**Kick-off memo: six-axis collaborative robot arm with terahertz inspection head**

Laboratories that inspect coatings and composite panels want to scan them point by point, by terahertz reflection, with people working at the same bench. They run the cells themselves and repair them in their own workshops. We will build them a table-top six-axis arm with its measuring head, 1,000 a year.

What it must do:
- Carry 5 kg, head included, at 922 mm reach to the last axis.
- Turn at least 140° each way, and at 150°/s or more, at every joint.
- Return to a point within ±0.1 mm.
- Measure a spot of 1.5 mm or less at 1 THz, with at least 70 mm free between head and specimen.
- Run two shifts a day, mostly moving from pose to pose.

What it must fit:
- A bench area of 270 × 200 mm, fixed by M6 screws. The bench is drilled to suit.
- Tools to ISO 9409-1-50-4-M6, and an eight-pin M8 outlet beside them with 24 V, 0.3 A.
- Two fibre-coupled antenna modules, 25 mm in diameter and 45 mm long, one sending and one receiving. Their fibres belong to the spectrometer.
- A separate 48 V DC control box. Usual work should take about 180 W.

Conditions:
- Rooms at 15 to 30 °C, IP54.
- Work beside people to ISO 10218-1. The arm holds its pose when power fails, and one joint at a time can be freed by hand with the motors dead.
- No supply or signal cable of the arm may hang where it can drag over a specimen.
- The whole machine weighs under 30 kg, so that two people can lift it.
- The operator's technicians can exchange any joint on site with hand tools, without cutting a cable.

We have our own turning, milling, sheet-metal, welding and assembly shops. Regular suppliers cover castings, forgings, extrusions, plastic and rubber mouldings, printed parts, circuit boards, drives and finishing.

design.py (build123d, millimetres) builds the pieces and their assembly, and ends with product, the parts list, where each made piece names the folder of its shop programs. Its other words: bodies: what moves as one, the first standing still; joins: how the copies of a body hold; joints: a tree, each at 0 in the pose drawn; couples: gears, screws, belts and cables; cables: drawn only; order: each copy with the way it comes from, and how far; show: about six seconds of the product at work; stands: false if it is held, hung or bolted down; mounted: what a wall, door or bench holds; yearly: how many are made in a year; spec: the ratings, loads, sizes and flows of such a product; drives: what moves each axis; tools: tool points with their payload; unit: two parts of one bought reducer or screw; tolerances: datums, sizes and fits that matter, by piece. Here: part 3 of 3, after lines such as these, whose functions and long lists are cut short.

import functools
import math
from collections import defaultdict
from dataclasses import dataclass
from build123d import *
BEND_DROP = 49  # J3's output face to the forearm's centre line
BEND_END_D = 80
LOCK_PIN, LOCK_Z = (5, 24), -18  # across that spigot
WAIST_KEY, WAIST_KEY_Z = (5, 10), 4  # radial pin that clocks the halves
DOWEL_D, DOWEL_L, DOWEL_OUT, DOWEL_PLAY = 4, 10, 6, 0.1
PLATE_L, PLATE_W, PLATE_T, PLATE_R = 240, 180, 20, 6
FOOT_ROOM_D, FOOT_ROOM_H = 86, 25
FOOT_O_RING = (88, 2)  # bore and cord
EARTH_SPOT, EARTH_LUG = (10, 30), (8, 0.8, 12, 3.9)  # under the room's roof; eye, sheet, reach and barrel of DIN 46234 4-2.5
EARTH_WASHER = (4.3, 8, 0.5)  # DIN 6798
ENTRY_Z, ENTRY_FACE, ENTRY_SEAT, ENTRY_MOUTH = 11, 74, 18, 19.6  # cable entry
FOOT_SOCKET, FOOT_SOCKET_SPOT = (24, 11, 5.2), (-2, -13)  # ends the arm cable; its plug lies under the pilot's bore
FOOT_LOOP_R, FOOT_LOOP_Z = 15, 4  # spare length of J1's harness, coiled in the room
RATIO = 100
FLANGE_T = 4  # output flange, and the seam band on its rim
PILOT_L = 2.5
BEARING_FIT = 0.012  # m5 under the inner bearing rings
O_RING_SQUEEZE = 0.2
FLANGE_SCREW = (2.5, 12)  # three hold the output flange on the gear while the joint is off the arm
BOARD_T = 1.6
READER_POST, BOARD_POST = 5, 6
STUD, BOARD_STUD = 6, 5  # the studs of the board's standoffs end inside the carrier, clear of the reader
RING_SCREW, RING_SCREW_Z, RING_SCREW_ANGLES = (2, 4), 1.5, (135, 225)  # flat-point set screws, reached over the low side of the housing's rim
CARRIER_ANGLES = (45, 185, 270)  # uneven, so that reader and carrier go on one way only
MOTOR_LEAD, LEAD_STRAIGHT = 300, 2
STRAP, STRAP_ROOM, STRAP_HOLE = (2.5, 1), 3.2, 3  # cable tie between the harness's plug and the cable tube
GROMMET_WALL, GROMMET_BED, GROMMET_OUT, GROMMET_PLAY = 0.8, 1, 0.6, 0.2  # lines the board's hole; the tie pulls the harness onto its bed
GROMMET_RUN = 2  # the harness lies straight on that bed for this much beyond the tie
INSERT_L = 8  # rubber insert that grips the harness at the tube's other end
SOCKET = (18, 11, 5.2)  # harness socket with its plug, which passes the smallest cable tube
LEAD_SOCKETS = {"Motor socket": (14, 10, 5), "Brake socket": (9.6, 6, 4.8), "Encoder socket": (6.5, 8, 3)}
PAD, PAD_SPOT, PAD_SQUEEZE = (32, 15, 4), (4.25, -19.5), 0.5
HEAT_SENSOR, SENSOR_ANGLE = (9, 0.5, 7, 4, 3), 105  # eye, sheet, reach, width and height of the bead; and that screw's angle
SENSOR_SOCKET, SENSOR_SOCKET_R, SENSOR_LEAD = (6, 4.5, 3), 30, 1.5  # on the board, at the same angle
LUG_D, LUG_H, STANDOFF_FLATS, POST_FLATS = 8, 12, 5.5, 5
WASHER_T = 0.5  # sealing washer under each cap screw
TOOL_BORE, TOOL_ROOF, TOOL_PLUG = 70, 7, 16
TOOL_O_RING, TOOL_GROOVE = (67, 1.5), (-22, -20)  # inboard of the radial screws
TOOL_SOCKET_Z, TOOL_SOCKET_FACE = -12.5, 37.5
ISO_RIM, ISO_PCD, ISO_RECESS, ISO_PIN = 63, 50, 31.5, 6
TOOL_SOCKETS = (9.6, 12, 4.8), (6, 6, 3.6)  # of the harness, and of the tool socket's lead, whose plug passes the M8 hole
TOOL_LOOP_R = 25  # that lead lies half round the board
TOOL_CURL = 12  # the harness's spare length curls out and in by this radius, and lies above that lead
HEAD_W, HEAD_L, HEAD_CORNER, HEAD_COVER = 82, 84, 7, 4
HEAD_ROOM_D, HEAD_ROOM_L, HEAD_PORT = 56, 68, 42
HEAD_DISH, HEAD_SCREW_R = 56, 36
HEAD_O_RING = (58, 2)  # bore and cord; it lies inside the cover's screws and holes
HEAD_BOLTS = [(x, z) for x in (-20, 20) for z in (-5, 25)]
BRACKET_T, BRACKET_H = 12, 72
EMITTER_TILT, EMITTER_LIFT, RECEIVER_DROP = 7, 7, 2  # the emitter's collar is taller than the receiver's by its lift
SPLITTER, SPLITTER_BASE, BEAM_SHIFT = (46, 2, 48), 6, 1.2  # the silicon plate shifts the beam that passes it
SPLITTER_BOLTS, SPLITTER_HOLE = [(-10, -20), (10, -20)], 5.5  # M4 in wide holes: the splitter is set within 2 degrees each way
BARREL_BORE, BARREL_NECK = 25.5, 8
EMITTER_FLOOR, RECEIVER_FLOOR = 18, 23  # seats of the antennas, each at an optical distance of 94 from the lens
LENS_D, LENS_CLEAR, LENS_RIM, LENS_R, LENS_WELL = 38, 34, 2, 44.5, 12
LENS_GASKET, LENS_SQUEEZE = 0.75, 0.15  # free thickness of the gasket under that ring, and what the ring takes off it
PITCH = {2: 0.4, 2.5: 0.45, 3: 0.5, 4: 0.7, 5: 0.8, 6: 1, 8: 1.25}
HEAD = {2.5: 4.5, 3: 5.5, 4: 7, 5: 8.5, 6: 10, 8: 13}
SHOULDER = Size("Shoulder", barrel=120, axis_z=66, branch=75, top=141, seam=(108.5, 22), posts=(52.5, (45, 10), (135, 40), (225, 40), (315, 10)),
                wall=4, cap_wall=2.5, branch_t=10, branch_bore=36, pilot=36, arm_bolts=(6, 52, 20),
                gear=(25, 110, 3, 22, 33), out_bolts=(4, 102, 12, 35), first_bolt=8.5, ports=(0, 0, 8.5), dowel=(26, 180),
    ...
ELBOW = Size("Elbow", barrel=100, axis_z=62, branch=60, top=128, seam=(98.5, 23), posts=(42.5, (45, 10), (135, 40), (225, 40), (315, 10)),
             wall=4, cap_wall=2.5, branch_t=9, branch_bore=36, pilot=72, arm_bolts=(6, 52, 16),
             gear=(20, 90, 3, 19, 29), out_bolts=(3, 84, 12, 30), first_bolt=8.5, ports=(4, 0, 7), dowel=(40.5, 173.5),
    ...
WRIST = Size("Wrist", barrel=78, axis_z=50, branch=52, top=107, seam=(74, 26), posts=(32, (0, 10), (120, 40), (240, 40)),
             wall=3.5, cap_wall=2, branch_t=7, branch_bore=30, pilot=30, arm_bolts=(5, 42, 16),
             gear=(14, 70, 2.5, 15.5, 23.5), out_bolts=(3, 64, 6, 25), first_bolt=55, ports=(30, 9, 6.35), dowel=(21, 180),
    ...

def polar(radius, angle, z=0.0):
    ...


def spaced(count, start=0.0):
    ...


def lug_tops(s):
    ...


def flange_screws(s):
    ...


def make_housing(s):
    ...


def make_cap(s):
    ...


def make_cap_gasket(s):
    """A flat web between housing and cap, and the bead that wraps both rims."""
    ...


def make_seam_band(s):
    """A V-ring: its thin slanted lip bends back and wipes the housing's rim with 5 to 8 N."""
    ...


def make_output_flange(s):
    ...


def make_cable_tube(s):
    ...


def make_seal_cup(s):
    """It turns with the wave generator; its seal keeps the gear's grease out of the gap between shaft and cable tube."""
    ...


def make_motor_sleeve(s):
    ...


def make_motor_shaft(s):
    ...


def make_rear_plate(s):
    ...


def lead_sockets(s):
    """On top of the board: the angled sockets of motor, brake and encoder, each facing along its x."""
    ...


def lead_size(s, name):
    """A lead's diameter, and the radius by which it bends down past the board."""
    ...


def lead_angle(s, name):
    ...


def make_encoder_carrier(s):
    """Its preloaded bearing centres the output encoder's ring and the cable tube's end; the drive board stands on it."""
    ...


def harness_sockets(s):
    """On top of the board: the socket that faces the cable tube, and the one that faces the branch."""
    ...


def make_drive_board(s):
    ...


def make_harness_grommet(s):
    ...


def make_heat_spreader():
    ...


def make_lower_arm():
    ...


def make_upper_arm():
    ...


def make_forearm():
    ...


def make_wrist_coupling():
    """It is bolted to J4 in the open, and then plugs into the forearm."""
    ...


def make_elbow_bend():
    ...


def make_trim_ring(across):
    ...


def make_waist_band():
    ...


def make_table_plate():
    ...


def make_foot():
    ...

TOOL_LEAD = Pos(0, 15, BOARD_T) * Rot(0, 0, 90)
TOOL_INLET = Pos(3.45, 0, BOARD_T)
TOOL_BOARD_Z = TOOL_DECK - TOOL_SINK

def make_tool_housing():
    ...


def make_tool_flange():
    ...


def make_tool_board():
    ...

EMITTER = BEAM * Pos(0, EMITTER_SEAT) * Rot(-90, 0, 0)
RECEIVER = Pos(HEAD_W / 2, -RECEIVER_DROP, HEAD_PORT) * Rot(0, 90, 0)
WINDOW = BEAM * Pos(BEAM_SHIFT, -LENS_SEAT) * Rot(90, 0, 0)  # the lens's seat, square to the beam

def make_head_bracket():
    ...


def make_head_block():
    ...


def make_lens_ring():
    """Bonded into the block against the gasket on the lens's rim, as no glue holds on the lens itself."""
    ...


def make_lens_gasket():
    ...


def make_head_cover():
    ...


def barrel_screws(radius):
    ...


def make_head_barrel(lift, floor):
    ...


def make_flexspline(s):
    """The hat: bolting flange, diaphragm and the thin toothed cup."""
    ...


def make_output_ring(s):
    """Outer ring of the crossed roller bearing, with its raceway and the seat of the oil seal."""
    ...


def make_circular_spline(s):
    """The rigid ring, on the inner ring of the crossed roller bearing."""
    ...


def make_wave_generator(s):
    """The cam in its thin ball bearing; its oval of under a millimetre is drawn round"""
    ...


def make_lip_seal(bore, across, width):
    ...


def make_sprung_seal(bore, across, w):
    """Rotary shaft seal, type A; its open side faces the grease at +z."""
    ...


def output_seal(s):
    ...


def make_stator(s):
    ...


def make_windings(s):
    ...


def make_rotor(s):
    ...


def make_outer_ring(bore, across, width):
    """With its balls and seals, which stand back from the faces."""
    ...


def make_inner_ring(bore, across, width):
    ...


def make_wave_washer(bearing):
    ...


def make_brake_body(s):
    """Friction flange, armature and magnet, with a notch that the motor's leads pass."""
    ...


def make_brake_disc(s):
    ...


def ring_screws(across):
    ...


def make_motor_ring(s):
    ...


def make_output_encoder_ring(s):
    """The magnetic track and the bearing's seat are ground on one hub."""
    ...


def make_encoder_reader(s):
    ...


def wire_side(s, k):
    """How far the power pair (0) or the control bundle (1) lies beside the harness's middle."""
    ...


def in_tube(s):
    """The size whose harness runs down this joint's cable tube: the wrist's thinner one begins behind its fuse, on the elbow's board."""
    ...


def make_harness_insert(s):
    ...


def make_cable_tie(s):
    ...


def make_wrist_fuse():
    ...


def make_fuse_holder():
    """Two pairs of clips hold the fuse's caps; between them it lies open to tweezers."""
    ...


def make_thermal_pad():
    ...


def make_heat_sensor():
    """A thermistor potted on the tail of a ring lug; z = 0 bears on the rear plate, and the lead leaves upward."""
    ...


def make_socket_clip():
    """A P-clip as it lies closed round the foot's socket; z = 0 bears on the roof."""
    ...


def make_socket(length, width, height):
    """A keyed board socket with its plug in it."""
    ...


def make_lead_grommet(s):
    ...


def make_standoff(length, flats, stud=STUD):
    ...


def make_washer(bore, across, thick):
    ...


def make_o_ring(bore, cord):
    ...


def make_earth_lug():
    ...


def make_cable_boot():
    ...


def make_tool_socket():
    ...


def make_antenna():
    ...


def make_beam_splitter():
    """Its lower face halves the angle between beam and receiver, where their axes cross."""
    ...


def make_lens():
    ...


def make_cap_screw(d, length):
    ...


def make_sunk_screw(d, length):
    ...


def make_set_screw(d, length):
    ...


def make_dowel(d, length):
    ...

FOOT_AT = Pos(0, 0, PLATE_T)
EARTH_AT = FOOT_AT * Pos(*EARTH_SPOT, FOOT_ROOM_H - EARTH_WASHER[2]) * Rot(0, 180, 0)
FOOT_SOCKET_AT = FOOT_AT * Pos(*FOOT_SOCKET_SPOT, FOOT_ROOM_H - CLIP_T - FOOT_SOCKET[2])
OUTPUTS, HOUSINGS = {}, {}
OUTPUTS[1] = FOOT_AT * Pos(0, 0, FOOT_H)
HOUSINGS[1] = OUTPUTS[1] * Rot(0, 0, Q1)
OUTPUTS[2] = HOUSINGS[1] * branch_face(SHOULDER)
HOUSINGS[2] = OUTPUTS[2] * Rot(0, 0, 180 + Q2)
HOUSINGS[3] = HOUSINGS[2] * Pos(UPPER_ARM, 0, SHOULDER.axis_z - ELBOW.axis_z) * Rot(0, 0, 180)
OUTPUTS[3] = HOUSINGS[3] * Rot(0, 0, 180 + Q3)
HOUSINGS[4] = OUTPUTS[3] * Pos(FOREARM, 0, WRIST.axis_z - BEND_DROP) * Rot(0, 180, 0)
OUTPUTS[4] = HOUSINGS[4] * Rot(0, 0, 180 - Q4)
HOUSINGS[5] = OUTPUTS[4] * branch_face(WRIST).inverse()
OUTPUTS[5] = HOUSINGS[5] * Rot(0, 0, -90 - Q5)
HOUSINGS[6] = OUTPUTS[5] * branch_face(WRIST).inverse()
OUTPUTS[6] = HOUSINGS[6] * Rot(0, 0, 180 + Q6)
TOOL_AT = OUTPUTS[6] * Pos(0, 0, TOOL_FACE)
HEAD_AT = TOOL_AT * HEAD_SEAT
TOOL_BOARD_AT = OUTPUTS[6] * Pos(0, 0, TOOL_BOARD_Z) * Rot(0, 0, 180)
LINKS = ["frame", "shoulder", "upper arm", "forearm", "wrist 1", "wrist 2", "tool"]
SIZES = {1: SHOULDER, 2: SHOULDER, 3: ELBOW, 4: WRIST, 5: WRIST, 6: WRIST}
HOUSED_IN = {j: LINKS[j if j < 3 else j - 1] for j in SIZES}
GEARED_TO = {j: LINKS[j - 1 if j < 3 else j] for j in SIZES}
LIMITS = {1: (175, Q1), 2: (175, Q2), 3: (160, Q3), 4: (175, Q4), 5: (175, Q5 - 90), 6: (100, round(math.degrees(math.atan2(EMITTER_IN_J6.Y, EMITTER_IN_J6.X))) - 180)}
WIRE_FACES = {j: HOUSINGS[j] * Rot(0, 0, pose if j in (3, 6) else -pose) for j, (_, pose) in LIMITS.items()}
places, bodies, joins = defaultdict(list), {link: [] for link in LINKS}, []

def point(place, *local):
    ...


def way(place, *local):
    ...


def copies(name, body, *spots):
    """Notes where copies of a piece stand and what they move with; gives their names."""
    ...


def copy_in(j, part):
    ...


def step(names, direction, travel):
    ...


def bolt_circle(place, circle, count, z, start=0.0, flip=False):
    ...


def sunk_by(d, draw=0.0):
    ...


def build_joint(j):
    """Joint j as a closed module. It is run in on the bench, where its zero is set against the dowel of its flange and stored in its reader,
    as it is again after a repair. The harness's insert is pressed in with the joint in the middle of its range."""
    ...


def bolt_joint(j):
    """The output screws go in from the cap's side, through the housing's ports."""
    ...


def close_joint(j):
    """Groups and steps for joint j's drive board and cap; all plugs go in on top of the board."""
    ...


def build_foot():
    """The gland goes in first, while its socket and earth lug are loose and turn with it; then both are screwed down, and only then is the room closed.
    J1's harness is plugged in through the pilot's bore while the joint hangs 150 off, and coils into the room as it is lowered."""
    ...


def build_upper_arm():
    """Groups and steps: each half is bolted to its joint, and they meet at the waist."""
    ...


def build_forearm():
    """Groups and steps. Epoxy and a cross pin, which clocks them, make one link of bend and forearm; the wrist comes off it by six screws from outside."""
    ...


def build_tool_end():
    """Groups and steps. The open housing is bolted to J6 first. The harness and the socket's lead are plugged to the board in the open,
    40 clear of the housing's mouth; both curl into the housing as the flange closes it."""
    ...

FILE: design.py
def build_head():
    at, link = HEAD_AT, "tool"
    block, splitter = copies("Head block", link, at), copies("Beam splitter", link, at * Pos(0, 0, HEAD_L - HEAD_ROOM_L))
    lens, pin = copies("Head lens", link, at * WINDOW), copies("Tool dowel", link, TOOL_AT * Pos(ISO_PCD / 2, 0, -6))
    gasket = copies("Lens gasket", link, at * WINDOW * Pos(0, 0, LENS_RIM))
    ring = copies("Lens ring", link, at * WINDOW * Pos(0, 0, LENS_RIM + LENS_GASKET - LENS_SQUEEZE))
    o_ring = copies("Head O-ring", link, at * Pos(0, 0, HEAD_L - HEAD_O_RING[1] * (1 - O_RING_SQUEEZE) / 2))
    joins.extend([[ring[0], block[0], "glue"], [pin[0], "Head bracket-1", "press"]])
    steps = [{"put": block}, step(splitter, way(at), 80),
             step(copies("Splitter screw", link, *[at * Pos(x, y) * Rot(180, 0, 0) for x, y in SPLITTER_BOLTS]), way(at, 0, 0, -1), 30),
             step(lens, way(at * WINDOW), 20), step(gasket, way(at * WINDOW), 20), step(ring, way(at * WINDOW), 20),
             step(o_ring, way(at), 15), step(copies("Head cover", link, at * Pos(0, 0, HEAD_L)), way(at), 15),
             step(copies("Head cover screw", link, *bolt_circle(at * sunk_by(3), 2 * HEAD_SCREW_R, 4, HEAD_L + HEAD_COVER)), way(at), 20)]
    for barrel, port, floor in (("Emitter barrel", at * EMITTER * Pos(0, 0, EMITTER_LIFT), EMITTER_FLOOR), ("Head barrel", at * RECEIVER, RECEIVER_FLOOR)):
        steps += [step(copies(barrel, link, port), way(port), 20), step(copies("Terahertz antenna", link, port * Pos(0, 0, floor)), way(port), 60)]
        steps += [step(copies("Barrel set screw", link, port * screw), way(port * screw), 15) for screw in barrel_screws(25 / 2 + 4)]
    down = way(TOOL_AT, 0, 0, -1)
    return ([{"group": "head", "steps": steps}, {"group": "bracket", "steps": [{"put": copies("Head bracket", link, TOOL_AT)}, step(pin, way(TOOL_AT), 15)]}],
            [step(["@bracket"], down, 15),
             step(copies("Bracket screw", link, *bolt_circle(TOOL_AT, ISO_PCD, 4, -BRACKET_T, 45, flip=True)), down, 80), step(["@head"], way(at), 30),
             step(copies("Head screw", link, *[at * Pos(x, y, -BRACKET_T) * Rot(180, 0, 0) for x, y in HEAD_BOLTS]), way(at, 0, 0, -1), 80)])


def build_arm():
    modules = [group for j in SIZES for group in build_joint(j)]
    drives, closing = zip(*(close_joint(j) for j in SIZES))
    base = [each for j in (1, 2) for each in (step([f"@J{j} module"], way(OUTPUTS[j]), 20), bolt_joint(j))]
    (upper, upper_steps), (fore, fore_steps), (tool, tool_steps), (head, head_steps) = build_upper_arm(), build_forearm(), build_tool_end(), build_head()
    wrist = [each for j, carried in ((4, "@J5 module"), (5, "@J6 module"), (6, "@tool housing")) for each in (step([carried], way(OUTPUTS[j], 0, 0, -1), 20), bolt_joint(j))]
    return [*modules, *(group for groups in drives for group in groups), *upper, *fore, *tool, *head,
            *build_foot(), *base, *upper_steps, *fore_steps, *wrist, *tool_steps, *(each for steps in closing for each in steps), *head_steps]


def route(body, place, *stations):
    return [[body, point(place, *spot), way(place, *heading)] for spot, heading in stations]


def from_socket_down_tube(j, k):
    """From the inner socket of joint j through the cable tie, over the grommet, and twisting down its cable tube to the insert."""
    s, at, down = SIZES[j], HOUSINGS[j], (0, 0, -1)
    side, level, held = wire_side(in_tube(s), k), s.board_z + BOARD_T + GROMMET_BED + in_tube(s).wires[k] / 2, INSERT_L - PILOT_L
    half_way = at * Pos(GROMMET_RUN / 2, 0, (level - s.bend + held) / 2) * Rot(0, 0, (at.inverse() * WIRE_FACES[j]).orientation.Z / 2)
    return [*route(HOUSED_IN[j], at, ((-s.bend - STRAP_ROOM, side, level), (1, 0, 0)), ((GROMMET_RUN - s.bend, side, level), (1, 0, 0)), ((GROMMET_RUN, side, level - s.bend), down)),
            *route(HOUSED_IN[j], half_way, ((0, side, 0), down)), *route(GEARED_TO[j], WIRE_FACES[j], ((0, side, held), down))]


def from_socket_to_branch(j, side):
    """From the outgoing socket of joint j down past the motor and out through the branch."""
    s = SIZES[j]
    level, aside = s.board_z + BOARD_T + SOCKET[2] / 2, s.board[3] + side
    mouth = harness_sockets(s)[1].position.X + SOCKET[0] / 2
    start = [((mouth, aside, level), (1, 0, 0))] if s.lane - s.bend - mouth > 1 else []
    past_lug = [((s.lane, aside, lug_tops(s)[0][1] - LUG_H / 2), (0, 0, -1))] if s.board[3] else []
    return route(HOUSED_IN[j], HOUSINGS[j], *start, ((s.lane - s.bend, aside, level), (1, 0, 0)), ((s.lane, aside, level - s.bend), (0, 0, -1)),
                 *past_lug, ((s.lane, side, s.axis_z + s.bend), (0, 0, -1)), ((s.lane + s.bend, side, s.axis_z), (1, 0, 0)), ((s.branch - PILOT_L, side, s.axis_z), (1, 0, 0)))


def backward(stations):
    return [[body, spot, [-v for v in heading]] for body, spot, heading in reversed(stations)]


def curl(centre, radius, *stations):
    """Stations anticlockwise along a level circle, each given by its angle and height."""
    return [(tuple(Vector(centre) + polar(radius, angle, z)), polar(1, angle + 90)) for angle, z in stations]


def foot_loop(side):
    """From J1's insert down to the floor of the foot's room, once round it, and up into the plug."""
    bend, r, low, (length, _, height) = SHOULDER.bend, FOOT_LOOP_R, FOOT_LOOP_Z, FOOT_SOCKET
    x, y, z = (FOOT_AT.inverse() * FOOT_SOCKET_AT * Pos(length / 2, 0, height / 2)).position
    return backward(route("frame", FOOT_AT, *curl((x, r + y / 2), r - y / 2 - side, (-90, z), (0, (z + low) / 2), (90, low)),
                          *curl((-bend, r), r - side, (90, low), (180, low), (270, low)), ((0, side, low + bend), (0, 0, 1))))


def tool_loop(side):
    """From J6's insert out to the housing's wall, half round it under the roof, and in to the plug in the middle of the tool board."""
    bend, r = WRIST.bend, TOOL_CURL
    low, high, level = -PILOT_L - bend, -TOOL_ROOF - 2, TOOL_BOARD_Z + BOARD_T + TOOL_SOCKETS[0][2] / 2
    meets, wall = math.degrees(math.atan2(r, bend)), math.hypot(r, bend) + r
    return [*route("tool", WIRE_FACES[6] * Rot(0, 0, 180), ((0, -side, -PILOT_L), (0, 0, -1)), *curl((bend, r), r + side, (-90, low), (-20, low), (meets, high - 1))),
            *route("tool", OUTPUTS[6], *curl((0, 0), wall + side, (20, high), (75, high)), *curl((-bend, r), r + side, (180 - meets, high), (200, (high + level) / 2), (270, level))),
            *route("tool", TOOL_BOARD_AT * TOOL_INLET, ((TOOL_SOCKETS[0][0] / 2, side, TOOL_SOCKETS[0][2] / 2), (-1, 0, 0)))]

def joint_lead(j, name, finish):
    """From motor, brake or reader up through the board's notch and over into its socket."""
    s, up = SIZES[j], (0, 0, 1)
    (d, bend), (length, _, height), angle = lead_size(s, name), LEAD_SOCKETS[name], lead_angle(s, name)
    starts = {"Motor socket": [polar(s.lead_r, MOTOR_LEAD, z) for z in (s.plate_z - 1, s.plate_top + 3)],
              "Brake socket": [polar(s.stack_r + 2, angle, s.brake_top)], "Encoder socket": [polar(s.stack_r + 2, angle, s.carrier_z)]}[name]
    turn = length / 2 + LEAD_STRAIGHT
    over = ((turn + bend, 0, height / 2 - bend), up), ((turn, 0, height / 2), (-1, 0, 0)), ((length / 2, 0, height / 2), (-1, 0, 0))
    return {"d": d, "finish": finish, "through": route(HOUSED_IN[j], HOUSINGS[j], *[(spot, up) for spot in starts]) + route(HOUSED_IN[j], HOUSINGS[j] * Pos(0, 0, s.board_z) * lead_sockets(s)[name], *over)}


def sensor_lead(j):
    """From a shoulder's thermistor up past the board's edge and over into its socket."""
    s, up, inward, bend = SIZES[j], (0, 0, 1), (-1, 0, 0), 3 * SENSOR_LEAD + 0.6
    start, aside, level = s.ties[1] - HEAT_SENSOR[2], s.board[0] / 2 + 4.5, s.board_z + BOARD_T + SENSOR_SOCKET[2] / 2
    return {"d": SENSOR_LEAD, "finish": "grey plastic", "through": route(
        HOUSED_IN[j], HOUSINGS[j] * Rot(0, 0, SENSOR_ANGLE), ((start, 0, s.plate_top + HEAT_SENSOR[4]), up), ((start, 0, s.plate_top + 8), up),
        ((aside, 0, level - bend), up), ((aside - bend, 0, level), inward), ((SENSOR_SOCKET_R + SENSOR_SOCKET[0] / 2, 0, level), inward))}


def harness():
    cables, down = [], (0, 0, -1)
    for k, finish in enumerate(("red silicone", "green plastic")):
        def run(j, rest):
            cables.append({"d": in_tube(SIZES[j]).wires[k], "finish": finish, "through": from_socket_down_tube(j, k) + rest})

        side = {j: wire_side(s, k) for j, s in SIZES.items()}
        entry = route("frame", FOOT_AT, *[((x, side[1], ENTRY_Z), (1, 0, 0)) for x in (9 - ENTRY_FACE, -FOOT_ROOM_D / 2)])
        cables.append({"d": SHOULDER.wires[k], "finish": finish, "through": entry + route("frame", FOOT_SOCKET_AT, ((-FOOT_SOCKET[0] / 2, side[1], FOOT_SOCKET[2] / 2), (1, 0, 0)))})
        run(1, foot_loop(side[1]))
        run(2, backward(from_socket_to_branch(1, -side[1])))
        cables.append({"d": SHOULDER.wires[k], "finish": finish, "through": from_socket_to_branch(2, -side[2]) + backward(from_socket_to_branch(3, side[3]))})
        run(3, route("forearm", OUTPUTS[3], ((0, -side[4], -PILOT_L), down), ((BEND_DROP, -side[4], -BEND_DROP), (1, 0, 0))) + backward(from_socket_to_branch(4, -side[4])))
        run(4, backward(from_socket_to_branch(5, -side[5])))
        run(5, backward(from_socket_to_branch(6, -side[6])))
        run(6, tool_loop(side[6]))
    cables += [joint_lead(j, name, finish) for j in SIZES for name, finish in zip(LEAD_SOCKETS, ("black silicone", "blue silicone", "grey plastic"))]
    cables += [sensor_lead(j) for j, s in SIZES.items() if s is SHOULDER]
    mouth, level, r = TOOL_LEAD.position.Y + TOOL_SOCKETS[1][0] / 2, TOOL_BOARD_Z + BOARD_T + TOOL_SOCKETS[1][2] / 2, TOOL_LOOP_R
    cables.append({"d": 2, "finish": "grey plastic", "through": route("tool", OUTPUTS[6], ((0, -mouth, level), (0, -1, 0)), ((r - mouth, -r, level), (1, 0, 0)), ((r, 0, TOOL_SOCKET_Z - 1.5), (0, 1, 0)),
                                                                      ((r - mouth, r, TOOL_SOCKET_Z), (-1, 0, 0)), ((0, TOOL_SOCKET_FACE - 6, TOOL_SOCKET_Z), (0, 1, 0)))})
    earth = route("frame", FOOT_AT, *[((x, 0, ENTRY_Z - 3.1), (1, 0, 0)) for x in (9 - ENTRY_FACE, -FOOT_ROOM_D / 2)])
    cables.append({"d": 2.5, "finish": "yellow plastic", "through": earth + route("frame", EARTH_AT, ((EARTH_LUG[2], 0, EARTH_LUG[3] / 2), (-1, 0, 0)))})
    cables.append({"d": 9, "finish": "black rubber", "through": route("frame", FOOT_AT, ((9 - ENTRY_FACE, 0, ENTRY_Z), (-1, 0, 0)), ((-10 - ENTRY_FACE, 0, ENTRY_Z), (-1, 0, 0)),
                                                                     ((-135, 0, 3), (-1, 0, -0.4)), ((-215, -25, 4.5 - PLATE_T), (-1, -0.7, 0)))})
    return cables


order = build_arm()


def placed(name, piece):
    return [place * piece for place in places[name]]


def screw_of(bolts):
    return make_cap_screw(bolts[0], bolts[-1])


if __name__ == "__main__":
    assembly = Compound(children=[
        *placed("Table plate", make_table_plate()),  # Table plate
        *placed("Foot", make_foot()),  # Foot
        *placed("Upper arm bottom", make_lower_arm()),  # Upper arm bottom
        *placed("Upper arm top", make_upper_arm()),  # Upper arm top
        *placed("Waist band", make_waist_band()),  # Waist band
        *placed("Elbow bend", make_elbow_bend()),  # Elbow bend
        *placed("Forearm", make_forearm()),  # Forearm
        *placed("Wrist coupling", make_wrist_coupling()),  # Wrist coupling
        *placed("Forearm trim ring", make_trim_ring(BEND_END_D)),  # Forearm trim ring
        *placed("Tool housing", make_tool_housing()),  # Tool housing
        *placed("Tool flange", make_tool_flange()),  # Tool flange
        *placed("Large drive board", make_drive_board(SHOULDER)),  # Large drive board
        *placed("Elbow drive board", make_drive_board(ELBOW)),  # Elbow drive board
        *placed("Small drive board", make_drive_board(WRIST)),  # Small drive board
        *placed("Tool board", make_tool_board()),  # Tool board
        *placed("Large encoder carrier", make_encoder_carrier(SHOULDER)),  # Large encoder carrier
        *placed("Small encoder carrier", make_encoder_carrier(WRIST)),  # Small encoder carrier
        *placed("Large encoder wave washer", make_wave_washer(SHOULDER.encoder_bearing)),  # Large encoder wave washer
        *placed("Small encoder wave washer", make_wave_washer(WRIST.encoder_bearing)),  # Small encoder wave washer
        *placed("Large cable tie", make_cable_tie(SHOULDER)),  # Large cable tie
        *placed("Elbow cable tie", make_cable_tie(ELBOW)),  # Elbow cable tie
        *placed("Small cable tie", make_cable_tie(WRIST)),  # Small cable tie
        *placed("Wrist fuse", make_wrist_fuse()),  # Wrist fuse
        *placed("Wrist fuse holder", make_fuse_holder()),  # Wrist fuse holder
        *placed("Large harness grommet", make_harness_grommet(SHOULDER)),  # Large harness grommet
        *placed("Small harness grommet", make_harness_grommet(WRIST)),  # Small harness grommet
        *placed("Heat spreader", make_heat_spreader()),  # Heat spreader
        *placed("Thermal pad", make_thermal_pad()),  # Thermal pad
        *placed("Heat sensor", make_heat_sensor()),  # Heat sensor
        *placed("Sensor socket", make_socket(*SENSOR_SOCKET)),  # Sensor socket
        *placed("Spreader screw", make_cap_screw(3, 16)),  # Spreader screw
        *placed("Encoder set screw", make_set_screw(*RING_SCREW)),  # Encoder set screw
        *placed("Head bracket", make_head_bracket()),  # Head bracket
        *placed("Head block", make_head_block()),  # Head block
        *placed("Head cover", make_head_cover()),  # Head cover
        *placed("Head barrel", make_head_barrel(0, RECEIVER_FLOOR)),  # Head barrel
        *placed("Emitter barrel", make_head_barrel(EMITTER_LIFT, EMITTER_FLOOR)),  # Emitter barrel
        *placed("Terahertz antenna", make_antenna()),  # Terahertz antenna
        *placed("Beam splitter", make_beam_splitter()),  # Beam splitter
        *placed("Head lens", make_lens()),  # Head lens
        *placed("Lens ring", make_lens_ring()),  # Lens ring
        *placed("Lens gasket", make_lens_gasket()),  # Lens gasket
        *placed("Foot O-ring", make_o_ring(*FOOT_O_RING)),  # Foot O-ring
        *placed("Tool O-ring", make_o_ring(*TOOL_O_RING)),  # Tool O-ring
        *placed("Head O-ring", make_o_ring(*HEAD_O_RING)),  # Head O-ring
        *placed("Earth washer", make_washer(*EARTH_WASHER)),  # Earth washer
        *placed("Earth lug", make_earth_lug()),  # Earth lug
        *placed("Earth screw", make_cap_screw(4, 8)),  # Earth screw
        *placed("Cable boot", make_cable_boot()),  # Cable boot
        *placed("Foot socket", make_socket(*FOOT_SOCKET)),  # Foot socket
        *placed("Foot socket clip", make_socket_clip()),  # Foot socket clip
        *placed("Clip screw", make_cap_screw(4, 8)),  # Clip screw
        *placed("Tool socket", make_tool_socket()),  # Tool socket
        *placed("Harness socket", make_socket(*SOCKET)),  # Harness socket
        *placed("Motor socket", make_socket(*LEAD_SOCKETS["Motor socket"])),  # Motor socket
        *placed("Brake socket", make_socket(*LEAD_SOCKETS["Brake socket"])),  # Brake socket
        *placed("Encoder socket", make_socket(*LEAD_SOCKETS["Encoder socket"])),  # Encoder socket
        *placed("Tool harness socket", make_socket(*TOOL_SOCKETS[0])),  # Tool harness socket
        *placed("Tool lead socket", make_socket(*TOOL_SOCKETS[1])),  # Tool lead socket
        *placed("Reader standoff", make_standoff(READER_POST, STANDOFF_FLATS)),  # Reader standoff
        *placed("Board standoff", make_standoff(BOARD_POST, STANDOFF_FLATS, BOARD_STUD)),  # Board standoff
        *placed("Cap post 10", make_standoff(10, POST_FLATS)),  # Cap post 10
        *placed("Cap post 40", make_standoff(40, POST_FLATS)),  # Cap post 40
        *placed("Foot screw", make_cap_screw(8, 25)),  # Foot screw
        *placed("Brake screw", make_cap_screw(3, 16)),  # Brake screw
        *placed("Board screw", make_cap_screw(3, 6)),  # Board screw
        *placed("Cap screw", make_cap_screw(3, 8)),  # Cap screw
        *placed("Cap sealing washer", make_washer(3, HEAD[3], WASHER_T)),  # Cap sealing washer
        *placed("Bracket screw", make_cap_screw(6, 20)),  # Bracket screw
        *placed("Head screw", make_cap_screw(5, 20)),  # Head screw
        *placed("Waist screw", make_sunk_screw(5, 12)),  # Waist screw
        *placed("Coupling screw", make_sunk_screw(5, 16)),  # Coupling screw
        *placed("Flange screw", make_sunk_screw(*FLANGE_SCREW)),  # Flange screw
        *placed("Tool screw", make_sunk_screw(3, 8)),  # Tool screw
        *placed("Head cover screw", make_sunk_screw(3, 8)),  # Head cover screw
        *placed("Carrier screw", make_cap_screw(3, 10)),  # Carrier screw
        *placed("Splitter screw", make_cap_screw(4, 20)),  # Splitter screw
        *placed("Barrel set screw", make_set_screw(3, 4)),  # Barrel set screw
        *placed("Forearm lock pin", make_dowel(*LOCK_PIN)),  # Forearm lock pin
        *placed("Waist key", make_dowel(*WAIST_KEY)),  # Waist key
        *placed("Foot dowel", make_dowel(8, 20)),  # Foot dowel
        *placed("Arm dowel", make_dowel(DOWEL_D, DOWEL_L)),  # Arm dowel
        *placed("Tool dowel", make_dowel(ISO_PIN, 12)),  # Tool dowel
        *placed("Shoulder housing", make_housing(SHOULDER)),  # Shoulder housing
        *placed("Shoulder cap", make_cap(SHOULDER)),  # Shoulder cap
        *placed("Shoulder cap gasket", make_cap_gasket(SHOULDER)),  # Shoulder cap gasket
        *placed("Shoulder seam band", make_seam_band(SHOULDER)),  # Shoulder seam band
        *placed("Shoulder output flange", make_output_flange(SHOULDER)),  # Shoulder output flange
        *placed("Shoulder cable tube", make_cable_tube(SHOULDER)),  # Shoulder cable tube
        *placed("Shoulder motor sleeve", make_motor_sleeve(SHOULDER)),  # Shoulder motor sleeve
        *placed("Shoulder motor shaft", make_motor_shaft(SHOULDER)),  # Shoulder motor shaft
        *placed("Shoulder rear plate", make_rear_plate(SHOULDER)),  # Shoulder rear plate
        *placed("Shoulder seal cup", make_seal_cup(SHOULDER)),  # Shoulder seal cup
        *placed("Shoulder flexspline", make_flexspline(SHOULDER)),  # Shoulder flexspline
        *placed("Shoulder output bearing", make_output_ring(SHOULDER)),  # Shoulder output bearing
        *placed("Shoulder output seal", make_lip_seal(*output_seal(SHOULDER))),  # Shoulder output seal
        *placed("Shoulder circular spline", make_circular_spline(SHOULDER)),  # Shoulder circular spline
        *placed("Shoulder wave generator", make_wave_generator(SHOULDER)),  # Shoulder wave generator
        *placed("Shoulder motor stator", make_stator(SHOULDER)),  # Shoulder motor stator
        *placed("Shoulder motor windings", make_windings(SHOULDER)),  # Shoulder motor windings
        *placed("Shoulder motor rotor", make_rotor(SHOULDER)),  # Shoulder motor rotor
        *placed("Shoulder shaft seal", make_lip_seal(*SHOULDER.seal)),  # Shoulder shaft seal
        *placed("Shoulder tube seal", make_sprung_seal(*SHOULDER.tube_seal)),  # Shoulder tube seal
        *placed("Shoulder front bearing outer ring", make_outer_ring(*SHOULDER.front_bearing)),  # Shoulder front bearing outer ring
        *placed("Shoulder front bearing inner ring", make_inner_ring(*SHOULDER.front_bearing)),  # Shoulder front bearing inner ring
        *placed("Shoulder rear bearing outer ring", make_outer_ring(*SHOULDER.rear_bearing)),  # Shoulder rear bearing outer ring
        *placed("Shoulder rear bearing inner ring", make_inner_ring(*SHOULDER.rear_bearing)),  # Shoulder rear bearing inner ring
        *placed("Shoulder lead grommet", make_lead_grommet(SHOULDER)),  # Shoulder lead grommet
        *placed("Shoulder wave washer", make_wave_washer(SHOULDER.rear_bearing)),  # Shoulder wave washer
        *placed("Shoulder brake", make_brake_body(SHOULDER)),  # Shoulder brake
        *placed("Shoulder brake disc", make_brake_disc(SHOULDER)),  # Shoulder brake disc
        *placed("Shoulder motor encoder ring", make_motor_ring(SHOULDER)),  # Shoulder motor encoder ring
        *placed("Shoulder output encoder ring", make_output_encoder_ring(SHOULDER)),  # Shoulder output encoder ring
        *placed("Shoulder encoder bearing outer ring", make_outer_ring(*SHOULDER.encoder_bearing)),  # Shoulder encoder bearing outer ring
        *placed("Shoulder encoder bearing inner ring", make_inner_ring(*SHOULDER.encoder_bearing)),  # Shoulder encoder bearing inner ring
        *placed("Shoulder harness insert", make_harness_insert(SHOULDER)),  # Shoulder harness insert
        *placed("Shoulder encoder reader", make_encoder_reader(SHOULDER)),  # Shoulder encoder reader
        *placed("Shoulder output screw", screw_of(SHOULDER.out_bolts)),  # Shoulder output screw
        *placed("Shoulder spline screw", screw_of(SHOULDER.spline_bolts)),  # Shoulder spline screw
        *placed("Shoulder cam screw", screw_of(SHOULDER.cam_bolts)),  # Shoulder cam screw
        *placed("Shoulder tie screw", screw_of(SHOULDER.ties)),  # Shoulder tie screw
        *placed("Shoulder arm screw", screw_of(SHOULDER.arm_bolts)),  # Shoulder arm screw
        *placed("Shoulder trim ring", make_trim_ring(SHOULDER.branch_d)),  # Shoulder trim ring
        *placed("Elbow housing", make_housing(ELBOW)),  # Elbow housing
        *placed("Elbow cap", make_cap(ELBOW)),  # Elbow cap
        *placed("Elbow cap gasket", make_cap_gasket(ELBOW)),  # Elbow cap gasket
        *placed("Elbow seam band", make_seam_band(ELBOW)),  # Elbow seam band
        *placed("Elbow output flange", make_output_flange(ELBOW)),  # Elbow output flange
        *placed("Elbow cable tube", make_cable_tube(ELBOW)),  # Elbow cable tube
        *placed("Elbow motor sleeve", make_motor_sleeve(ELBOW)),  # Elbow motor sleeve
        *placed("Elbow motor shaft", make_motor_shaft(ELBOW)),  # Elbow motor shaft
        *placed("Elbow rear plate", make_rear_plate(ELBOW)),  # Elbow rear plate
        *placed("Elbow seal cup", make_seal_cup(ELBOW)),  # Elbow seal cup
        *placed("Elbow flexspline", make_flexspline(ELBOW)),  # Elbow flexspline
        *placed("Elbow output bearing", make_output_ring(ELBOW)),  # Elbow output bearing
        *placed("Elbow output seal", make_lip_seal(*output_seal(ELBOW))),  # Elbow output seal
        *placed("Elbow circular spline", make_circular_spline(ELBOW)),  # Elbow circular spline
        *placed("Elbow wave generator", make_wave_generator(ELBOW)),  # Elbow wave generator
        *placed("Elbow motor stator", make_stator(ELBOW)),  # Elbow motor stator
        *placed("Elbow motor windings", make_windings(ELBOW)),  # Elbow motor windings
        *placed("Elbow motor rotor", make_rotor(ELBOW)),  # Elbow motor rotor
        *placed("Elbow shaft seal", make_lip_seal(*ELBOW.seal)),  # Elbow shaft seal
        *placed("Elbow tube seal", make_sprung_seal(*ELBOW.tube_seal)),  # Elbow tube seal
        *placed("Elbow front bearing outer ring", make_outer_ring(*ELBOW.front_bearing)),  # Elbow front bearing outer ring
        *placed("Elbow front bearing inner ring", make_inner_ring(*ELBOW.front_bearing)),  # Elbow front bearing inner ring
        *placed("Elbow rear bearing outer ring", make_outer_ring(*ELBOW.rear_bearing)),  # Elbow rear bearing outer ring
        *placed("Elbow rear bearing inner ring", make_inner_ring(*ELBOW.rear_bearing)),  # Elbow rear bearing inner ring
        *placed("Elbow lead grommet", make_lead_grommet(ELBOW)),  # Elbow lead grommet
        *placed("Elbow wave washer", make_wave_washer(ELBOW.rear_bearing)),  # Elbow wave washer
        *placed("Elbow brake", make_brake_body(ELBOW)),  # Elbow brake
        *placed("Elbow brake disc", make_brake_disc(ELBOW)),  # Elbow brake disc
        *placed("Elbow motor encoder ring", make_motor_ring(ELBOW)),  # Elbow motor encoder ring
        *placed("Elbow output encoder ring", make_output_encoder_ring(ELBOW)),  # Elbow output encoder ring
        *placed("Elbow encoder bearing outer ring", make_outer_ring(*ELBOW.encoder_bearing)),  # Elbow encoder bearing outer ring
        *placed("Elbow encoder bearing inner ring", make_inner_ring(*ELBOW.encoder_bearing)),  # Elbow encoder bearing inner ring
        *placed("Elbow harness insert", make_harness_insert(ELBOW)),  # Elbow harness insert
        *placed("Elbow encoder reader", make_encoder_reader(ELBOW)),  # Elbow encoder reader
        *placed("Elbow output screw", screw_of(ELBOW.out_bolts)),  # Elbow output screw
        *placed("Elbow spline screw", screw_of(ELBOW.spline_bolts)),  # Elbow spline screw
        *placed("Elbow cam screw", screw_of(ELBOW.cam_bolts)),  # Elbow cam screw
        *placed("Elbow tie screw", screw_of(ELBOW.ties)),  # Elbow tie screw
        *placed("Elbow arm screw", screw_of(ELBOW.arm_bolts)),  # Elbow arm screw
        *placed("Elbow trim ring", make_trim_ring(ELBOW.branch_d)),  # Elbow trim ring
        *placed("Wrist housing", make_housing(WRIST)),  # Wrist housing
        *placed("Wrist cap", make_cap(WRIST)),  # Wrist cap
        *placed("Wrist cap gasket", make_cap_gasket(WRIST)),  # Wrist cap gasket
        *placed("Wrist seam band", make_seam_band(WRIST)),  # Wrist seam band
        *placed("Wrist output flange", make_output_flange(WRIST)),  # Wrist output flange
        *placed("Wrist cable tube", make_cable_tube(WRIST)),  # Wrist cable tube
        *placed("Wrist motor sleeve", make_motor_sleeve(WRIST)),  # Wrist motor sleeve
        *placed("Wrist motor shaft", make_motor_shaft(WRIST)),  # Wrist motor shaft
        *placed("Wrist rear plate", make_rear_plate(WRIST)),  # Wrist rear plate
        *placed("Wrist seal cup", make_seal_cup(WRIST)),  # Wrist seal cup
        *placed("Wrist flexspline", make_flexspline(WRIST)),  # Wrist flexspline
        *placed("Wrist output bearing", make_output_ring(WRIST)),  # Wrist output bearing
        *placed("Wrist output seal", make_lip_seal(*output_seal(WRIST))),  # Wrist output seal
        *placed("Wrist circular spline", make_circular_spline(WRIST)),  # Wrist circular spline
        *placed("Wrist wave generator", make_wave_generator(WRIST)),  # Wrist wave generator
        *placed("Wrist motor stator", make_stator(WRIST)),  # Wrist motor stator
        *placed("Wrist motor windings", make_windings(WRIST)),  # Wrist motor windings
        *placed("Wrist motor rotor", make_rotor(WRIST)),  # Wrist motor rotor
        *placed("Wrist shaft seal", make_lip_seal(*WRIST.seal)),  # Wrist shaft seal
        *placed("Wrist tube seal", make_sprung_seal(*WRIST.tube_seal)),  # Wrist tube seal
        *placed("Wrist front bearing outer ring", make_outer_ring(*WRIST.front_bearing)),  # Wrist front bearing outer ring
        *placed("Wrist front bearing inner ring", make_inner_ring(*WRIST.front_bearing)),  # Wrist front bearing inner ring
        *placed("Wrist rear bearing outer ring", make_outer_ring(*WRIST.rear_bearing)),  # Wrist rear bearing outer ring
        *placed("Wrist rear bearing inner ring", make_inner_ring(*WRIST.rear_bearing)),  # Wrist rear bearing inner ring
        *placed("Wrist lead grommet", make_lead_grommet(WRIST)),  # Wrist lead grommet
        *placed("Wrist wave washer", make_wave_washer(WRIST.rear_bearing)),  # Wrist wave washer
        *placed("Wrist brake", make_brake_body(WRIST)),  # Wrist brake
        *placed("Wrist brake disc", make_brake_disc(WRIST)),  # Wrist brake disc
        *placed("Wrist motor encoder ring", make_motor_ring(WRIST)),  # Wrist motor encoder ring
        *placed("Wrist output encoder ring", make_output_encoder_ring(WRIST)),  # Wrist output encoder ring
        *placed("Wrist encoder bearing outer ring", make_outer_ring(*WRIST.encoder_bearing)),  # Wrist encoder bearing outer ring
        *placed("Wrist encoder bearing inner ring", make_inner_ring(*WRIST.encoder_bearing)),  # Wrist encoder bearing inner ring
        *placed("Wrist harness insert", make_harness_insert(WRIST)),  # Wrist harness insert
        *placed("Wrist encoder reader", make_encoder_reader(WRIST)),  # Wrist encoder reader
        *placed("Wrist output screw", screw_of(WRIST.out_bolts)),  # Wrist output screw
        *placed("Wrist spline screw", screw_of(WRIST.spline_bolts)),  # Wrist spline screw
        *placed("Wrist cam screw", screw_of(WRIST.cam_bolts)),  # Wrist cam screw
        *placed("Wrist tie screw", screw_of(WRIST.ties)),  # Wrist tie screw
        *placed("Wrist arm screw", screw_of(WRIST.arm_bolts)),  # Wrist arm screw
        *placed("Wrist trim ring", make_trim_ring(WRIST.branch_d)),  # Wrist trim ring
    ])


def made(name, material, finish, **more):
    return {name: {"folder": name.lower().replace(" ", "_"), "material": material, "finish": finish, **more}}


def unit(name, material, finish, grams, **more):
    return {"bought": name, "material": material, "finish": finish, "grams": grams, **more}


def thread(male, d, start, end, pitch=None):
    return {"male": male, "d": d, "pitch": pitch or PITCH[d], "from": [round(v, 3) for v in start], "to": [round(v, 3) for v in end]}


def standoff(length, flats, stud=STUD):
    return unit(f"male-female hexagon standoff M3 x {length} + {stud}, {flats} across flats, brass", "brass", "brass", round(0.0073 * flats ** 2 * length, 1),
                threads=[thread(True, 3, (0, 0, 0), (0, 0, -stud)), thread(False, 3, (0, 0, length), (0, 0, max(length - 6, 0.8)))])


def ring_threads(s, bore):
    return [thread(False, RING_SCREW[0], point(outer), point(inner)) for outer, inner in zip(ring_screws(s.ring), ring_screws(bore))]


def wave_washer(bearing, grams):
    return unit(f"wave spring washer for a bore of {bearing[1]}, free height 2, 40 N", "spring steel", "bright steel", grams, flexible=True)


# Grams: flexspline, output ring, circular spline, wave generator; stator, windings, rotor; brake, its disc; wave washer, an encoder ring; both motor bearings; tube seal; encoder bearing
GRAMS = {"Shoulder": (130, 450, 500, 110, 291, 170, 191, 270, 15, 0.8, 22, 33, 28, 11.8, 8),
         "Elbow": (85, 240, 290, 60, 161, 110, 113, 290, 16, 0.35, 23, 15, 8, 10, 8),
         "Wrist": (48, 150, 130, 25, 69, 43, 49, 115, 6, 0.25, 10, 7, 6, 6, 6)}


def joint_pieces(s):
    """The gears' torques are their limits for the mean load; for full life at 2000 rpm they are 87, 52 and 10 N m."""
    grams = GRAMS[s.name]
    gear = f"strain wave reducer, hollow hat unit {s.gear[0]}, high torque, {RATIO} to 1, {s.torque[0]} N m, with crossed roller bearing"
    motor = f"frameless torque motor {s.motor[0]} x {s.motor[1]}, bore {s.motor[4]}, {s.torque[2]} N m, 48 V, {s.idle_rpm} rpm at no load"
    brake = f"hollow spring-applied brake {s.torque[3]} N m, 24 V, {s.brake[0]} x {s.brake[1]}"
    size, circle, count, _ = s.spline_bolts
    bought = {
        "flexspline": unit(gear, "alloy steel", "bright steel", grams[0]),
        "output bearing": unit(gear, "bearing steel", "blackened steel", grams[1],
                               threads=[thread(False, FLANGE_SCREW[0], (x, y, s.gear[2]), (x, y, FLANGE_SCREW[1] - 2)) for x, y, _ in flange_screws(s)]),
        "output seal": unit(gear, "rubber", "black rubber", 3),
        "circular spline": unit(gear, "alloy steel", "grey steel", grams[2],
                                threads=[thread(False, size, polar(circle / 2, a, s.gear[4]), polar(circle / 2, a, s.gear[4] - 2 * size - 1)) for a in spaced(count)]),
        "wave generator": unit(gear, "bearing steel", "bright steel", grams[3]),
        "motor stator": unit(motor, "laminated silicon steel", "steel", grams[4]),
        "motor windings": unit(motor, "copper, potted", "copper", grams[5]),
        "motor rotor": unit(motor, "steel ring with neodymium magnets", "nickel", grams[6]),
        "brake": unit(brake, "mild steel S235", "zinc steel", grams[7],
                      threads=[thread(False, 3, polar(s.stack_r, a, s.brake[1]), polar(s.stack_r, a, s.brake[1] - 7)) for a in CARRIER_ANGLES]),
        "brake disc": unit(brake, "steel disc with linings", "black linings", grams[8]),
        "shaft seal": unit("slim rotary shaft seal {} x {} x {}, fkm".format(*s.seal), "rubber", "black rubber", 2),
        "tube seal": unit("rotary shaft seal {} x {} x {}, type A, nbr".format(*s.tube_seal), "rubber", "black rubber", grams[13]),
        "lead grommet": unit(f"rubber sleeve grommet for a lead of {s.wires[2]}, {s.plate_t} long", "rubber", "black rubber", round(0.02 * s.plate_t, 2)),
        "harness insert": unit("slit two-hole rubber insert {:.0f} x {}, for leads of {} and {}".format(s.tube_bore + 0.4, INSERT_L, *in_tube(s).wires), "rubber", "black rubber", round(0.007 * s.tube_bore ** 2, 1)),
        "wave washer": wave_washer(s.rear_bearing, grams[9]),
        "motor encoder ring": unit(f"magnetic encoder ring {s.ring}, bore {s.brake[2]} with two flats, 17 bit", "stainless steel 420", "black magnetic rim on steel", grams[10],
                                   threads=ring_threads(s, s.brake[2])),
        "output encoder ring": unit(f"magnetic encoder ring {s.ring} on a set-screw hub, bore {s.tube[2]}, absolute 19 bit", "stainless steel 420", "black magnetic rim on steel", round(1.6 * grams[10]),
                                    threads=ring_threads(s, s.tube[2])),
        "encoder reader": unit(f"two-sided encoder reader for rings of {s.ring}, 3.3 V, SPI", "FR4", "green", 8)}
    for which, sizes, mass in (("front", s.front_bearing, grams[11]), ("rear", s.rear_bearing, grams[12]), ("encoder", s.encoder_bearing, grams[14])):
        for ring, share in (("outer", 0.7), ("inner", 0.3)):
            bought[f"{which} bearing {ring} ring"] = unit("thin section ball bearing {} x {} x {}, sealed, C3".format(*sizes), "bearing steel", "ground steel", round(share * mass, 1))
    for part, bolts in (("output", s.out_bolts), ("spline", s.spline_bolts), ("cam", s.cam_bolts), ("tie", s.ties), ("arm", s.arm_bolts)):
        bought[f"{part} screw"] = {"bought": f"ISO4762 M{bolts[0]}x{bolts[-1]}"}
    return {**made(f"{s.name} housing", "aluminium A356", "white paint"),
            **made(f"{s.name} cap", "ABS", "white plastic"),
            **made(f"{s.name} cap gasket", "silicone", "white plastic"),
            **made(f"{s.name} seam band", "rubber NBR", "grey plastic"),
            **made(f"{s.name} trim ring", "aluminium 6061-T6", "polished aluminium"),
            **made(f"{s.name} output flange", "aluminium 6061-T6", "aluminium"),
            **made(f"{s.name} cable tube", "steel C45", "bright steel"),
            **made(f"{s.name} motor sleeve", "aluminium 6061-T6", "aluminium"),
            **made(f"{s.name} motor shaft", "steel C45", "bright steel"),
            **made(f"{s.name} rear plate", "aluminium 6061-T6", "aluminium"),
            **made(f"{s.name} seal cup", "aluminium 6061-T6", "aluminium"),
            **{f"{s.name} {part}": entry for part, entry in bought.items()}}


def joint_tolerances(s):
    """Only their fits hold the cable tube in its flange (H7), and the shaft in its front bearing against the gear's thrust (m5)."""
    seat = s.front_bearing[0]
    m5 = [round(limit - BEARING_FIT, 3) for limit in ((0.008, 0.017) if seat <= 30 else (0.009, 0.02))]
    return {f"{s.name} output flange": {"features": [{"at": [s.tube[2] / 2, 0, FLANGE_T / 2], "size": "H7"}]},
            f"{s.name} motor shaft": {"features": [{"at": [(seat + BEARING_FIT) / 2, 0, s.floor_top - s.front_bearing[2] / 2], "size": m5}]}}


def axis_of(j):
    """J2 to J4 turn about the same direction, J5 about the one that points away from J4."""
    return way(HOUSINGS[j], 0, 0, -1 if j in (4, 5) else 1)


product = {
    "name": "Six-axis collaborative robot arm with terahertz head",
    "yearly": 1000,
    # All A356 castings are heat treated to T6 before machining
    # Steel cap screws are 12.9 and countersunk ones 10.9. All but the earth screw get thread lock; the caps' have a nylon patch instead, as the liquid cracks ABS
    # N m: gear screws 4.5 (M4) and 2 (M3), arm screws 9 (M6) and 5 (M5), waist and coupling screws 6, tie screws 1.5 (M5) and 0.7 (M4), cap screws 0.3,
    #   spreader screws 1, clip screw 0.4, encoder set screws 0.05, at which each ring holds 0.5 N m or more.
    # Each socket is drawn as one block with its plug
    "pieces": {
        **made("Table plate", "aluminium 6061-T6", "grey anodised"),
        **made("Foot", "aluminium 6061-T6", "aluminium"),
        **made("Upper arm bottom", "aluminium A356", "white paint"),
        **made("Upper arm top", "aluminium A356", "white paint"),
        **made("Waist band", "silicone", "white plastic"),
        **made("Elbow bend", "aluminium A356", "white paint"),
        **made("Forearm", "aluminium A356", "white paint"),
        **made("Forearm trim ring", "aluminium 6061-T6", "polished aluminium"),
        **made("Tool housing", "aluminium 6061-T6", "aluminium"),
        **made("Tool flange", "aluminium 6061-T6", "aluminium"),
        **made("Large drive board", "FR4", "green"),
        **made("Small drive board", "FR4", "green"),
        **made("Tool board", "FR4", "green"),
        **made("Head bracket", "aluminium 6061-T6", "black anodised"),
        **made("Head cover", "aluminium 6061-T6", "black anodised"),
        **made("Head block", "aluminium 6061-T6", "black anodised", threads=[thread(False, 24, point(port), point(port, 0, 0, -10), 1) for port in (EMITTER, RECEIVER)]),
        **made("Head barrel", "aluminium 6061-T6", "black anodised", threads=[thread(True, 24, (0, 0, -2), (0, 0, -BARREL_NECK), 1)]),
        **made("Emitter barrel", "aluminium 6061-T6", "black anodised", threads=[thread(True, 24, (0, 0, -2 - EMITTER_LIFT), (0, 0, -BARREL_NECK - EMITTER_LIFT), 1)]),
        **made("Wrist coupling", "aluminium 6061-T6", "aluminium"),
        **made("Large encoder carrier", "aluminium 6061-T6", "aluminium"),
        **made("Small encoder carrier", "aluminium 6061-T6", "aluminium"),
        **joint_pieces(SHOULDER), **joint_pieces(ELBOW), **joint_pieces(WRIST),
        **made("Elbow drive board", "FR4", "green"),
        **made("Heat spreader", "aluminium 6061-T6", "aluminium"),
        **made("Large harness grommet", "acetal (POM)", "white plastic"),
        **made("Small harness grommet", "acetal (POM)", "white plastic"),
        **made("Lens ring", "aluminium 6061-T6", "black anodised"),
        **made("Lens gasket", "silicone", "black rubber"),
        "Heat sensor": unit("thermistor 10 kOhm on a ring lug for M5, with lead", "copper, tinned", "tin", 0.7),
        "Sensor socket": unit("keyed two-pole signal socket with plug, angled, 1 A", "PA6", "white plastic", 0.2),
        "Thermal pad": unit("very soft insulating thermal gap pad {} x {} x {}, 5 W/m K, self-adhesive on one side".format(*PAD), "silicone", "grey rubber", 6),
        "Foot socket": unit("keyed power and control socket 2 + 4, in line, with plug, 15 A, 30 A peak", "PA6", "yellow plastic", 4),
        "Foot socket clip": unit("nylon P-clip for 10, screw M4", "PA6", "black plastic", 0.8, flexible=True),
        "Terahertz antenna": unit("fibre-coupled terahertz antenna module 25 x 45", "aluminium", "black anodised", 45),
        "Beam splitter": unit("silicon beam splitter on a round aluminium base of 56", "aluminium", "dark grey", 50,
                              threads=[thread(False, 4, (x, y, 0), (x, y, SPLITTER_BASE)) for x, y in SPLITTER_BOLTS]),
        "Head lens": unit("biconvex TPX lens 38, focal length 50", "TPX", "clear", 4.4),
        "Cable boot": unit("arm cable's moulded gland M16 x 1.5, for 9 mm", "PA6", "black plastic", 2.5, threads=[thread(True, 16, (0, 0, 0), (0, 0, -9), 1.5)]),
        "Tool socket": unit("M8 panel socket, 8 pins, screw-in M8 x 0.5, with lead", "brass, nickel plated", "nickel", 4, threads=[thread(True, 8, (0, 0, 0), (0, 0, -6), 0.5)]),
        "Harness socket": unit("keyed power and control socket 2 + 4, angled, with plug, 15 A, 30 A peak", "PA6", "yellow plastic", 3),
        "Motor socket": unit("keyed three-pole motor socket with plug, angled, 15 A, 30 A peak", "PA6", "yellow plastic", 2),
        "Brake socket": unit("keyed two-pole socket with plug, angled, 2 A", "PA6", "white plastic", 0.3),
        "Encoder socket": unit("keyed six-pole socket with plug, angled, 1 A", "PA6", "white plastic", 0.3),
        "Tool harness socket": unit("keyed five-pole socket with plug, angled, 2 A", "PA6", "white plastic", 1),
        "Tool lead socket": unit("keyed eight-pole socket with plug, two rows at 1.27, angled, 1 A", "PA6", "white plastic", 0.4),
        "Wrist fuse": unit("fuse 2410, 7 A, 75 V DC, slow", "ceramic", "white ceramic", 0.13),
        "Wrist fuse holder": unit("surface-mount clip holder for a fuse 2410, 10 A", "PA6", "black plastic", 0.25),
        **{f"{kind} cable tie": unit("cable tie 2.5 x 100", "PA6", "white plastic", 0.14, flexible=True) for kind in ("Large", "Elbow", "Small")},
        "Large encoder wave washer": wave_washer(SHOULDER.encoder_bearing, 0.35), "Small encoder wave washer": wave_washer(WRIST.encoder_bearing, 0.25),
        "Reader standoff": standoff(READER_POST, STANDOFF_FLATS), "Board standoff": standoff(BOARD_POST, STANDOFF_FLATS, BOARD_STUD),
        "Cap post 10": standoff(10, POST_FLATS), "Cap post 40": standoff(40, POST_FLATS),
        "Foot screw": {"bought": "ISO4762 M8x25", "finish": "zinc steel"}, "Brake screw": {"bought": "ISO4762 M3x16"}, "Board screw": {"bought": "ISO4762 M3x6"},
        "Cap screw": {"bought": "ISO4762 M3x8", "finish": "stainless steel"}, "Bracket screw": {"bought": "ISO4762 M6x20"}, "Head screw": {"bought": "ISO4762 M5x20"},
        "Waist screw": {"bought": "ISO10642 M5x12"}, "Tool screw": {"bought": "ISO10642 M3x8", "finish": "stainless steel"}, "Head cover screw": {"bought": "ISO10642 M3x8"},
        "Coupling screw": {"bought": "ISO10642 M5x16", "finish": "zinc steel"}, "Flange screw": {"bought": "ISO10642 M{}x{}".format(*FLANGE_SCREW)},
        "Carrier screw": {"bought": "ISO4762 M3x10"}, "Splitter screw": {"bought": "ISO4762 M4x20"}, "Barrel set screw": {"bought": "ISO4026 M3x4", "finish": "stainless steel"},
        "Forearm lock pin": {"bought": "ISO2338 {}x{}".format(*LOCK_PIN)}, "Waist key": {"bought": "ISO2338 {}x{}".format(*WAIST_KEY)},
        "Spreader screw": {"bought": "ISO4762 M3x16"}, "Clip screw": {"bought": "ISO4762 M4x8"}, "Encoder set screw": {"bought": "ISO4026 M{}x{}".format(*RING_SCREW)},
        "Earth screw": {"bought": "ISO4762 M4x8"}, "Earth washer": unit("serrated lock washer DIN 6798 A 4.3", "stainless steel 304", "stainless steel", 0.14),
        "Earth lug": unit("bare crimp lug DIN 46234 4-2.5", "copper, tinned", "tin", 0.8),
        "Foot O-ring": {"bought": "ORING {}x{}".format(*FOOT_O_RING)}, "Tool O-ring": {"bought": "ORING {}x{}".format(*TOOL_O_RING)},
        "Head O-ring": {"bought": "ORING {}x{}".format(*HEAD_O_RING)},
        "Cap sealing washer": unit("nylon sealing washer for M3, 3 x 5.5 x 0.5", "PA6", "white plastic", 0.01),
        "Foot dowel": {"bought": "ISO2338 8x20"}, "Arm dowel": {"bought": f"ISO2338 {DOWEL_D}x{DOWEL_L}"}, "Tool dowel": {"bought": f"ISO2338 {ISO_PIN}x12"}},
    "tolerances": {**joint_tolerances(SHOULDER), **joint_tolerances(ELBOW), **joint_tolerances(WRIST)},
    "bodies": bodies,
    # Flange sealant, which holds nothing, lies in the gears' bolted faces, under the output flanges and at the arm tubes' ends,
    # and in the head on the barrels' threads and under the splitter screws' heads
    "joins": joins,

    # The ranges are the controller's limits, with no hard stops; it also keeps the links off the table and off each other.
    "joints": [*[{"name": f"J{j}", "type": "hinge", "on": LINKS[j - 1], "moves": LINKS[j], "at": point(HOUSINGS[j], 0, 0, s.ring_top - 10), "axis": axis_of(j),
                  "range": [round(end * LIMITS[j][0] - LIMITS[j][1], 1) for end in (-1, 1)]} for j, s in SIZES.items()],
               *[{"name": f"J{j} rotor", "type": "hinge", "on": HOUSED_IN[j], "moves": f"J{j} rotor", "at": point(HOUSINGS[j], 0, 0, s.stack_z), "axis": axis_of(j)}
                 for j, s in SIZES.items()]],
    "couples": [{"follows": f"J{j} rotor", "drive": f"J{j}", "ratio": RATIO if j < 3 else -RATIO, "between": [copy_in(j, "wave generator"), copy_in(j, "flexspline")], "unit": True}
                for j in SIZES],
    "drives": [{"joint": f"J{j}", "by": [copy_in(j, "motor stator"), copy_in(j, "motor rotor")], "rated": s.torque[0], "peak": s.torque[1], "speed": s.speed, "brake": True}
               for j, s in SIZES.items()],
    "tools": [{"on": "Tool flange-1", "at": point(TOOL_AT), "payload_kg": 5}],  # the head is part of this load
    # Motor rail: 48 V DC from the control box's 1 kW supply, fused there at 15 A slow, by the black arm cable to the foot's socket, then by the red pair (1.5 mm2) from board to board.
    #   It takes 4 A in usual work; the controller holds all axes together to 15 A lasting and 21 A for 2 s, which J2 alone needs at peak torque and full speed.
    #   A 7 A fuse in a holder under J3's cap guards the wrist's thinner pair (0.5 mm2). This rail feeds nothing but the six bridges.
    # Control rail: 48 V, 1.3 A, switched and fused (2 A) apart in the box, by a core of the green bundle. It feeds brakes, gate drivers, controllers and the tool board.
    # Earth: the arm cable's green and yellow core ends on a screw of its own in the foot; a core of the green bundle bonds each housing through a plated hole of its board.
    # Stop: the box's two-channel stop button has the drives brake, and after 0.3 s its safety relay opens both rails, each by two contacts. A turning motor can't feed
    #   the control rail, so the gates go off and the springs close all six brakes whatever the controllers do. The box's shunt takes the braking energy.
    # Release: a hold-to-run key at the box closes the control rail alone, and the chosen brake opens with the motor rail dead.
    # Each drive board steps the control rail down to 12 V, 0.3 A (gate drivers) and that to 3.3 V, 0.1 A (controller, bus transceiver, encoder reader), both by switching converters.
    # Motor: three MOSFET half bridges, black lead. At 0.156 N m/A (wrist 0.128) and 70% through the gear, the joints' lasting and peak torques take
    #   12.8 and 18.7 A rms in the shoulder, 5.9 and 9.8 in the elbow, 1.6 and 4 in the wrist; at full speed the motors induce 40 V (wrist 36).
    #   At the lasting torque a shoulder's board loses 4.6 W; pad and spreader (7 K/W, beside 5 K/W through the air) keep it 13 K over its housing, at about 80 C in a room at 25.
    # Brake: a low-side switch that chops 48 V to 24 V for 0.2 s, then to 12 V to hold it open (1.8 W, wrist 1 W), blue lead. Both encoders: the reader's SPI, grey lead.
    # Heat: each shoulder's controller reads the thermistor under its tie screw, thin grey lead, and rests the joint on its brake before the housing can burn a hand.
    # The tool board has a fuse, and steps down to 3.3 V and to 24 V, 0.4 A behind a resettable fuse for the tool socket, with two outputs, two inputs and two analogue inputs.
    # In each cable tube the cores lie loose and fine-stranded, 3 longer than drawn, and twist between the cable tie and the rubber insert
    # The antennas' fibres and leads belong to the spectrometer; they plug in at the barrels' open ends, and aren't fitted.
    # Each pair or bundle of wires is drawn as one round cable
    "cables": harness(),
    "order": order,
    "show": [{"move": {"J1": -35, "J2": 14, "J3": 8, "J4": -42, "J5": -3.5, "J6": -30}, "seconds": 1},
             {"move": {"J1": 25, "J6": 20}, "seconds": 1},
             {"move": {"J2": 32, "J3": -22, "J4": -30}, "seconds": 0.6},
             {"move": {"J1": -25, "J5": 30, "J6": -30}, "seconds": 1},
             {"move": {"J1": 0, "J2": 25, "J3": -155, "J4": 20, "J5": 70, "J6": 90}, "seconds": 1.4},
             {"move": {"J1": 0, "J2": 0, "J3": 0, "J4": 0, "J5": 0, "J6": 0}, "seconds": 1.4}],
    "stands": False,
    "mounted": ["Table plate-1"],  # screwed to the bench through its border holes; the arm would tip a loose plate
    "spec": {"grams": 23000 + 2300 + 1800, "volts": 48, "watts": 180, "ip": 54, "mates": [["Tool flange-1", "PCD 50"]]},
}
